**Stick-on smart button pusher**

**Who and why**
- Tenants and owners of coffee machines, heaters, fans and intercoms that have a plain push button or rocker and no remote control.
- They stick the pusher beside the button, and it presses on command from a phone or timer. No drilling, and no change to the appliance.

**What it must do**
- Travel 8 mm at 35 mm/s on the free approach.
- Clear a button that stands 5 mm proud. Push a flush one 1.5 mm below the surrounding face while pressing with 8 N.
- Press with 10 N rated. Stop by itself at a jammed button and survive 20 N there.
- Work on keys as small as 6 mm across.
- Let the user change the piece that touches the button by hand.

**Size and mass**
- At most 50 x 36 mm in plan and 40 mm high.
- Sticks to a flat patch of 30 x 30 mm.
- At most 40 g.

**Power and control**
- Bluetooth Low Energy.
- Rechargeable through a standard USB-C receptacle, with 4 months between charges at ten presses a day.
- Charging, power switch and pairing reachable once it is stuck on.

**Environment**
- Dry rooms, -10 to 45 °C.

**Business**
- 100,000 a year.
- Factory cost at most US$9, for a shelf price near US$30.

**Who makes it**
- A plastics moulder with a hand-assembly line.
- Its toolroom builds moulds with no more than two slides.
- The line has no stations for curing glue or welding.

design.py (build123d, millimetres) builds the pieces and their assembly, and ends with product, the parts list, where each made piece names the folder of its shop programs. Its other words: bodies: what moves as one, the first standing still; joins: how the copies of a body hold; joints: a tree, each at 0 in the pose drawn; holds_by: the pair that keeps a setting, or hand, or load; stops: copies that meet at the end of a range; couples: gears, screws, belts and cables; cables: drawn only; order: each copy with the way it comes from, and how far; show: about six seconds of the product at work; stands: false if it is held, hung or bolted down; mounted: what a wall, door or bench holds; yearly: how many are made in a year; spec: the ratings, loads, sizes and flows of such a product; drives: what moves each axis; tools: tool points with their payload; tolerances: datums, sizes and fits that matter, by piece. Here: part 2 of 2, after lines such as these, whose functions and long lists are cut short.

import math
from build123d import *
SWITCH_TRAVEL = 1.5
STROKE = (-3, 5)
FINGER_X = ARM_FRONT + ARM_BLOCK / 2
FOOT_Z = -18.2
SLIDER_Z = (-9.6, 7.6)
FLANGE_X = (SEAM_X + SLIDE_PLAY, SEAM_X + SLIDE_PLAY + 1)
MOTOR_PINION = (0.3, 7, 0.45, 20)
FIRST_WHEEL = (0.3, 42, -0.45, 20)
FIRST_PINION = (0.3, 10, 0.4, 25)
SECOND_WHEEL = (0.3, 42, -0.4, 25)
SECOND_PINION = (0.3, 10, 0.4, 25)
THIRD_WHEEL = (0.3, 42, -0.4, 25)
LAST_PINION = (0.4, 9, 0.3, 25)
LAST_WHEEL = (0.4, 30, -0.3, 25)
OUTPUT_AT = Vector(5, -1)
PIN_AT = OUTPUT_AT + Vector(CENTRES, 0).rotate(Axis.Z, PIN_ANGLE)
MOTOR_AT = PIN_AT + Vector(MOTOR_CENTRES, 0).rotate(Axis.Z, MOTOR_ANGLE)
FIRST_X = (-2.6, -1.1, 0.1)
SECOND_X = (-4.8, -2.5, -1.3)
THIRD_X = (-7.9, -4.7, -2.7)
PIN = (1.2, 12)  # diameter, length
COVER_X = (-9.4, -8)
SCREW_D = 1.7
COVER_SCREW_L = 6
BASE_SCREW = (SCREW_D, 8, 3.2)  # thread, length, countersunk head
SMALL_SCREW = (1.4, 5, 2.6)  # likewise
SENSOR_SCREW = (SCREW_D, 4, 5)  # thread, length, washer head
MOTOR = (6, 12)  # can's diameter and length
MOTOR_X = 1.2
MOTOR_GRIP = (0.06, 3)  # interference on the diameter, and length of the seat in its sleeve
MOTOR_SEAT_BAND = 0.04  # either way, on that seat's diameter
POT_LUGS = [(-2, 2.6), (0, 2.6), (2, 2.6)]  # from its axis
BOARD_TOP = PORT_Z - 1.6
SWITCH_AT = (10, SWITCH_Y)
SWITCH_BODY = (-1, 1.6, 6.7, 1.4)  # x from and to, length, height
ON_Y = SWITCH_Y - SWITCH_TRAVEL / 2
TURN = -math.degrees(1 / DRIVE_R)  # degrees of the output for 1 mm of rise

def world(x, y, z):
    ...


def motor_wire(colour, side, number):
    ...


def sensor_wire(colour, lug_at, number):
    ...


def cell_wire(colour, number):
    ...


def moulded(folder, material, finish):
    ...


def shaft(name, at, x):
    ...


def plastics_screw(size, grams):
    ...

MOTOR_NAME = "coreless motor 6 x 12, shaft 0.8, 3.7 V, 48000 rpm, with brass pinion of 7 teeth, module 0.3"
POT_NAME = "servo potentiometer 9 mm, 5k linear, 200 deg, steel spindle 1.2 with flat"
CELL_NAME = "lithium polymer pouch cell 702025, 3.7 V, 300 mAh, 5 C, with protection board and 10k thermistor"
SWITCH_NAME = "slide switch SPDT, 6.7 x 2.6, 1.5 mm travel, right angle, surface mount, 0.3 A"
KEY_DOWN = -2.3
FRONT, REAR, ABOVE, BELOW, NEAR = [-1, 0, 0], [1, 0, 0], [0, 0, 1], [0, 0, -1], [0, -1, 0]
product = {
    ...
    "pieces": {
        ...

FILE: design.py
        "Third gear": moulded("third_gear", "PBT-GF30", "black plastic"),
        "Output gear": moulded("output_gear", "PA6-GF30", "white plastic"),
        "Mounting tape": {"folder": "mounting_tape", "material": "foam", "finish": "black foam"},  # double-sided acrylic foam tape
        "Cell pad": {"folder": "cell_pad", "material": "foam", "finish": "black foam"},  # double-sided polyethylene foam tape
        "Main board": {"folder": "main_board", "material": "FR4", "finish": "green"},
        "Motor can": {"bought": MOTOR_NAME, "material": "steel, nickel plated", "finish": "nickel", "grams": 1.33},
        "Motor shaft": {"bought": MOTOR_NAME, "material": "stainless steel", "finish": "steel", "grams": 0.07},
        "Motor pinion": {"bought": MOTOR_NAME, "material": "brass", "finish": "brass", "grams": 0.05},
        "Potentiometer body": {"bought": POT_NAME, "material": "pbt", "finish": "black plastic", "grams": 0.4},
        "Potentiometer spindle": {"bought": POT_NAME, "material": "stainless steel", "finish": "steel", "grams": 0.17},
        "Cell": {"bought": CELL_NAME, "material": "foil pouch, lithium polymer", "finish": "silver foil", "grams": 6.5},
        "Cell protection": {"bought": CELL_NAME, "material": "circuit board under polyimide tape", "finish": "yellow tape", "grams": 0.5},
        "USB socket": {"bought": "USB-C receptacle, 6 pins, power only, 5 V 3 A", "material": "stainless steel 304", "finish": "nickel", "grams": 0.6},
        "Switch body": {"bought": SWITCH_NAME, "material": "steel, tin plated", "finish": "nickel", "grams": 0.1},
        "Switch lever": {"bought": SWITCH_NAME, "material": "pa6", "finish": "black plastic", "grams": 0.01},
        "Cell socket": {"bought": "wire-to-board socket JST SH, 3 poles, top entry, 1 A", "material": "pa6", "finish": "white plastic", "grams": 0.08},
        "Cell plug": {"bought": "crimp plug JST SH, 3 poles, keyed, 1 A", "material": "pbt", "finish": "white plastic", "grams": 0.06},
        "Drive socket": {"bought": "wire-to-board socket JST SH, 5 poles, top entry, 1 A", "material": "pa6", "finish": "white plastic", "grams": 0.11},
        "Drive plug": {"bought": "crimp plug JST SH, 5 poles, keyed, 1 A", "material": "pbt", "finish": "white plastic", "grams": 0.09},
        "Gear pin": {"bought": f"ISO2338 {PIN[0]}x{PIN[1]}"},
        "Cover screw": {"bought": f"TAPPING {SCREW_D}x{COVER_SCREW_L}"},
        "Base screw": plastics_screw(BASE_SCREW, 0.14),
        "Small screw": plastics_screw(SMALL_SCREW, 0.06),
        "Sensor screw": {"bought": f"washer-head thread-forming screw for plastics {SCREW_D} x {SENSOR_SCREW[1]}, cross recess", "material": "steel", "finish": "blackened steel", "grams": 0.15,
                         "threads": [{"male": True, "d": SCREW_D, "pitch": -0.35 * SCREW_D, "from": [0, 0, 0], "to": [0, 0, -SENSOR_SCREW[1]]}]},
    },
    "bodies": {
        "body": ["Shell-1"],
        "arm": ["Slider-1", "Arm-1", "Small screw-1", "Finger-1"],
        "output": ["Output gear-1", "Potentiometer spindle-1"],
        "third gear": ["Third gear-1"],
        "second gear": ["Second gear-1"],
        "first gear": ["First gear-1"],
        "rotor": ["Motor shaft-1", "Motor pinion-1"],
        "switch": ["Switch lever-1", "Switch cap-1"],
    },
    "joins": [
        ["Front panel-1", "Gear cover-1", "snap"],
        ["Light guide-1", "Shell-1", "press"],  # for assembly; then the board's edge keeps it
        ["Mounting tape-1", "Base plate-1", "glue"],
        ["Finger-1", "Arm-1", "snap"],  # a detent with two ramps, which a hand overcomes either way to change the finger
        ["Switch cap-1", "Switch lever-1", "press"],
        ["Motor can-1", "Frame-1", "press"],  # against the sleeve's shoulder; a rib of the shell stands behind it
        ["Cell pad-1", "Frame-1", "glue"],
        ["Cell-1", "Cell pad-1", "glue"],
        ["USB socket-1", "Main board-1", "solder"],
        ["Switch body-1", "Main board-1", "solder"],
        ["Cell socket-1", "Main board-1", "solder"],
        ["Drive socket-1", "Main board-1", "solder"],
        ["Cell plug-1", "Cell socket-1", "press"],
        ["Drive plug-1", "Drive socket-1", "press"],
    ],
    "joints": [
        {"name": "press", "type": "slide", "on": "body", "moves": "arm", "at": world(FLANGE_X[1], 0, sum(SLIDER_Z) / 2), "axis": [0, 0, 1], "range": list(STROKE)},
        {**shaft("output", OUTPUT_AT, sum(COVER_X) / 2), "range": [TURN * STROKE[1], TURN * STROKE[0]]},
        shaft("third gear", PIN_AT, THIRD_X[1]),
        shaft("second gear", OUTPUT_AT, SECOND_X[1]),
        shaft("first gear", PIN_AT, FIRST_X[1]),
        shaft("rotor", MOTOR_AT, MOTOR_X),
        {"name": "power switch", "type": "slide", "on": "body", "moves": "switch", "at": world(SWITCH_AT[0] + SWITCH_BODY[1], ON_Y, BOARD_TOP + SWITCH_BODY[3] / 2), "axis": [0, 1, 0],
         "range": [0, SWITCH_TRAVEL], "holds_by": ["Switch lever-1", "Switch body-1"]},
    ],
    "stops": [
        {"joint": "power switch", "at": 0, "between": ["Switch lever-1", "Switch body-1"]},
        {"joint": "power switch", "at": SWITCH_TRAVEL, "between": ["Switch lever-1", "Switch body-1"]},
    ],
    "couples": [
        {"follows": "output", "drive": "press", "ratio": TURN, "between": ["Output gear-1", "Slider-1"]},
        {"follows": "third gear", "drive": "output", "ratio": -LAST_WHEEL[1] / LAST_PINION[1], "between": ["Third gear-1", "Output gear-1"]},
        {"follows": "second gear", "drive": "third gear", "ratio": -THIRD_WHEEL[1] / SECOND_PINION[1], "between": ["Second gear-1", "Third gear-1"]},
        {"follows": "first gear", "drive": "second gear", "ratio": -SECOND_WHEEL[1] / FIRST_PINION[1], "between": ["First gear-1", "Second gear-1"]},
        {"follows": "rotor", "drive": "first gear", "ratio": -FIRST_WHEEL[1] / MOTOR_PINION[1], "between": ["Motor pinion-1", "First gear-1"]},
    ],
    # Stalled at 0.95 A, the motor gives 0.63 mN m; x 353 x 0.92^4 = 0.16 N m at the output, or over 30 N at the finger after journals, rack and guide.
    "drives": [{"joint": "press", "by": ["Motor can-1", "Motor shaft-1"], "rated": 10, "peak": 30, "speed": 35, "brake": False}],
    "tools": [{"on": "Finger-1", "at": world(FINGER_X, 0, FOOT_Z), "payload_kg": 0.8}],
    # Rails: VBUS 5 V, 0.15 A, from the USB-C socket to the charger. VBAT 3.7 V, 0.95 A stalled, from the cell through
    # the 3-pole plug (plus, minus, thermistor) to fuse and regulator. 3V3, 20 mA, from the regulator to the radio controller.
    # VMOT 3.7 V, from a resettable fuse to the bridge: it holds 0.35 A, and ends a stall whatever the controller does.
    # Motor: H-bridge of four MOSFETs (4 A), poles 1 and 2 of the 5-pole plug; a shunt lets the controller limit the press to 20 N (0.6 A).
    # A long press of up to 5 N is held without current, by the friction of brushes and gears; 10 N take less than the fuse holds.
    # Potentiometer: poles 3 to 5, fed from a port pin and read by the controller's converter. There is no brake or fan.
    # The slide switch turns the regulator off, so that all four transistors open and the drive is cut.
    "cables": [
        motor_wire("red", 1, 1),
        motor_wire("blue", -1, 2),
        sensor_wire("red", POT_LUGS[2], 3),
        sensor_wire("white", POT_LUGS[1], 4),
        sensor_wire("black", POT_LUGS[0], 5),
        cell_wire("red", 1),
        cell_wire("black", 2),
        cell_wire("yellow", 3),
    ],
    "order": [
        {"put": ["Frame-1"]},
        {"put": ["Motor can-1", "Motor shaft-1", "Motor pinion-1"], "from": REAR, "travel": 15},
        {"put": ["Potentiometer body-1", "Potentiometer spindle-1"], "from": REAR, "travel": 18},
        {"put": ["Sensor screw-1"], "from": REAR, "travel": 10},
        {"put": ["Gear pin-1"], "from": FRONT, "travel": 13},
        {"put": ["First gear-1"], "from": FRONT, "travel": 10},
        {"put": ["Second gear-1"], "from": FRONT, "travel": 9},
        {"put": ["Third gear-1"], "from": FRONT, "travel": 8},
        {"put": ["Output gear-1"], "from": FRONT, "travel": 6},
        {"put": ["Gear cover-1"], "from": FRONT, "travel": 10},
        {"put": ["Cover screw-1", "Cover screw-2", "Cover screw-3"], "from": FRONT, "travel": 10},
        {"put": ["Slider-1"], "from": FRONT, "travel": 5},
        {"put": ["Front panel-1"], "from": FRONT, "travel": 15},
        {"put": ["Small screw-4", "Small screw-5"], "from": REAR, "travel": 27},
        {"group": "board", "steps": [
            {"put": ["Main board-1"]},
            {"put": ["USB socket-1", "Cell socket-1", "Drive socket-1"], "from": ABOVE, "travel": 5},
            {"put": ["Switch body-1", "Switch lever-1"], "from": ABOVE, "travel": 5},
        ]},
        {"put": ["@board"], "from": REAR, "travel": 22},
        {"put": ["Cell pad-1"], "from": NEAR, "travel": 11},
        {"put": ["Cell-1", "Cell protection-1"], "from": NEAR, "travel": 11},
        {"put": ["Drive plug-1"], "path": [[0, 0, 3.5], [10, 0, 0]]},
        {"put": ["Cell plug-1"], "path": [[0, 0, 3.2], [13, 0, 0]]},
        {"put": ["Switch cap-1"], "from": REAR, "travel": 5},
        {"group": "shell", "steps": [{"put": ["Shell-1"]}, {"put": ["Light guide-1"], "from": FRONT, "travel": 32}]},
        {"put": ["@shell"], "from": REAR, "travel": 33},
        {"put": ["Base plate-1"], "from": BELOW, "travel": 4},
        {"put": ["Base screw-1", "Base screw-2", "Small screw-2", "Small screw-3"], "from": BELOW, "travel": 9},
        {"put": ["Mounting tape-1"], "from": BELOW, "travel": 3},
        {"put": ["Arm-1"], "from": FRONT, "travel": 8},
        {"put": ["Small screw-1"], "from": BELOW, "travel": 25},
        {"put": ["Finger-1"], "from": NEAR, "travel": 20},
    ],
    "show": [
        {"light": True, "seconds": 0.5},
        {"move": {"press": STROKE[1]}, "seconds": 1},
        {"move": {"press": KEY_DOWN}, "seconds": 1},
        {"move": {"press": KEY_DOWN}, "seconds": 0.6},
        {"move": {"press": STROKE[1]}, "seconds": 1},
        {"move": {"press": KEY_DOWN}, "seconds": 1},
        {"move": {"press": 0}, "seconds": 0.6},
    ],
    "tolerances": {"Frame": {"features": [{"at": [MOTOR_X + MOTOR_GRIP[1] / 2, MOTOR_AT.X, MOTOR_AT.Y], "d": MOTOR[0] - MOTOR_GRIP[0], "size": [-MOTOR_SEAT_BAND, MOTOR_SEAT_BAND]}]}},
    "stands": False,
    "mounted": ["Mounting tape-1"],
    "spec": {
        "size": [44, 32, 35],
        "grams": 30,
        "volts": 3.7,
        "loads": [{"on": "Finger-1", "newtons": 20, "way": [0, 0, 1], "at": world(FINGER_X, 0, FOOT_Z)}],
    },
}
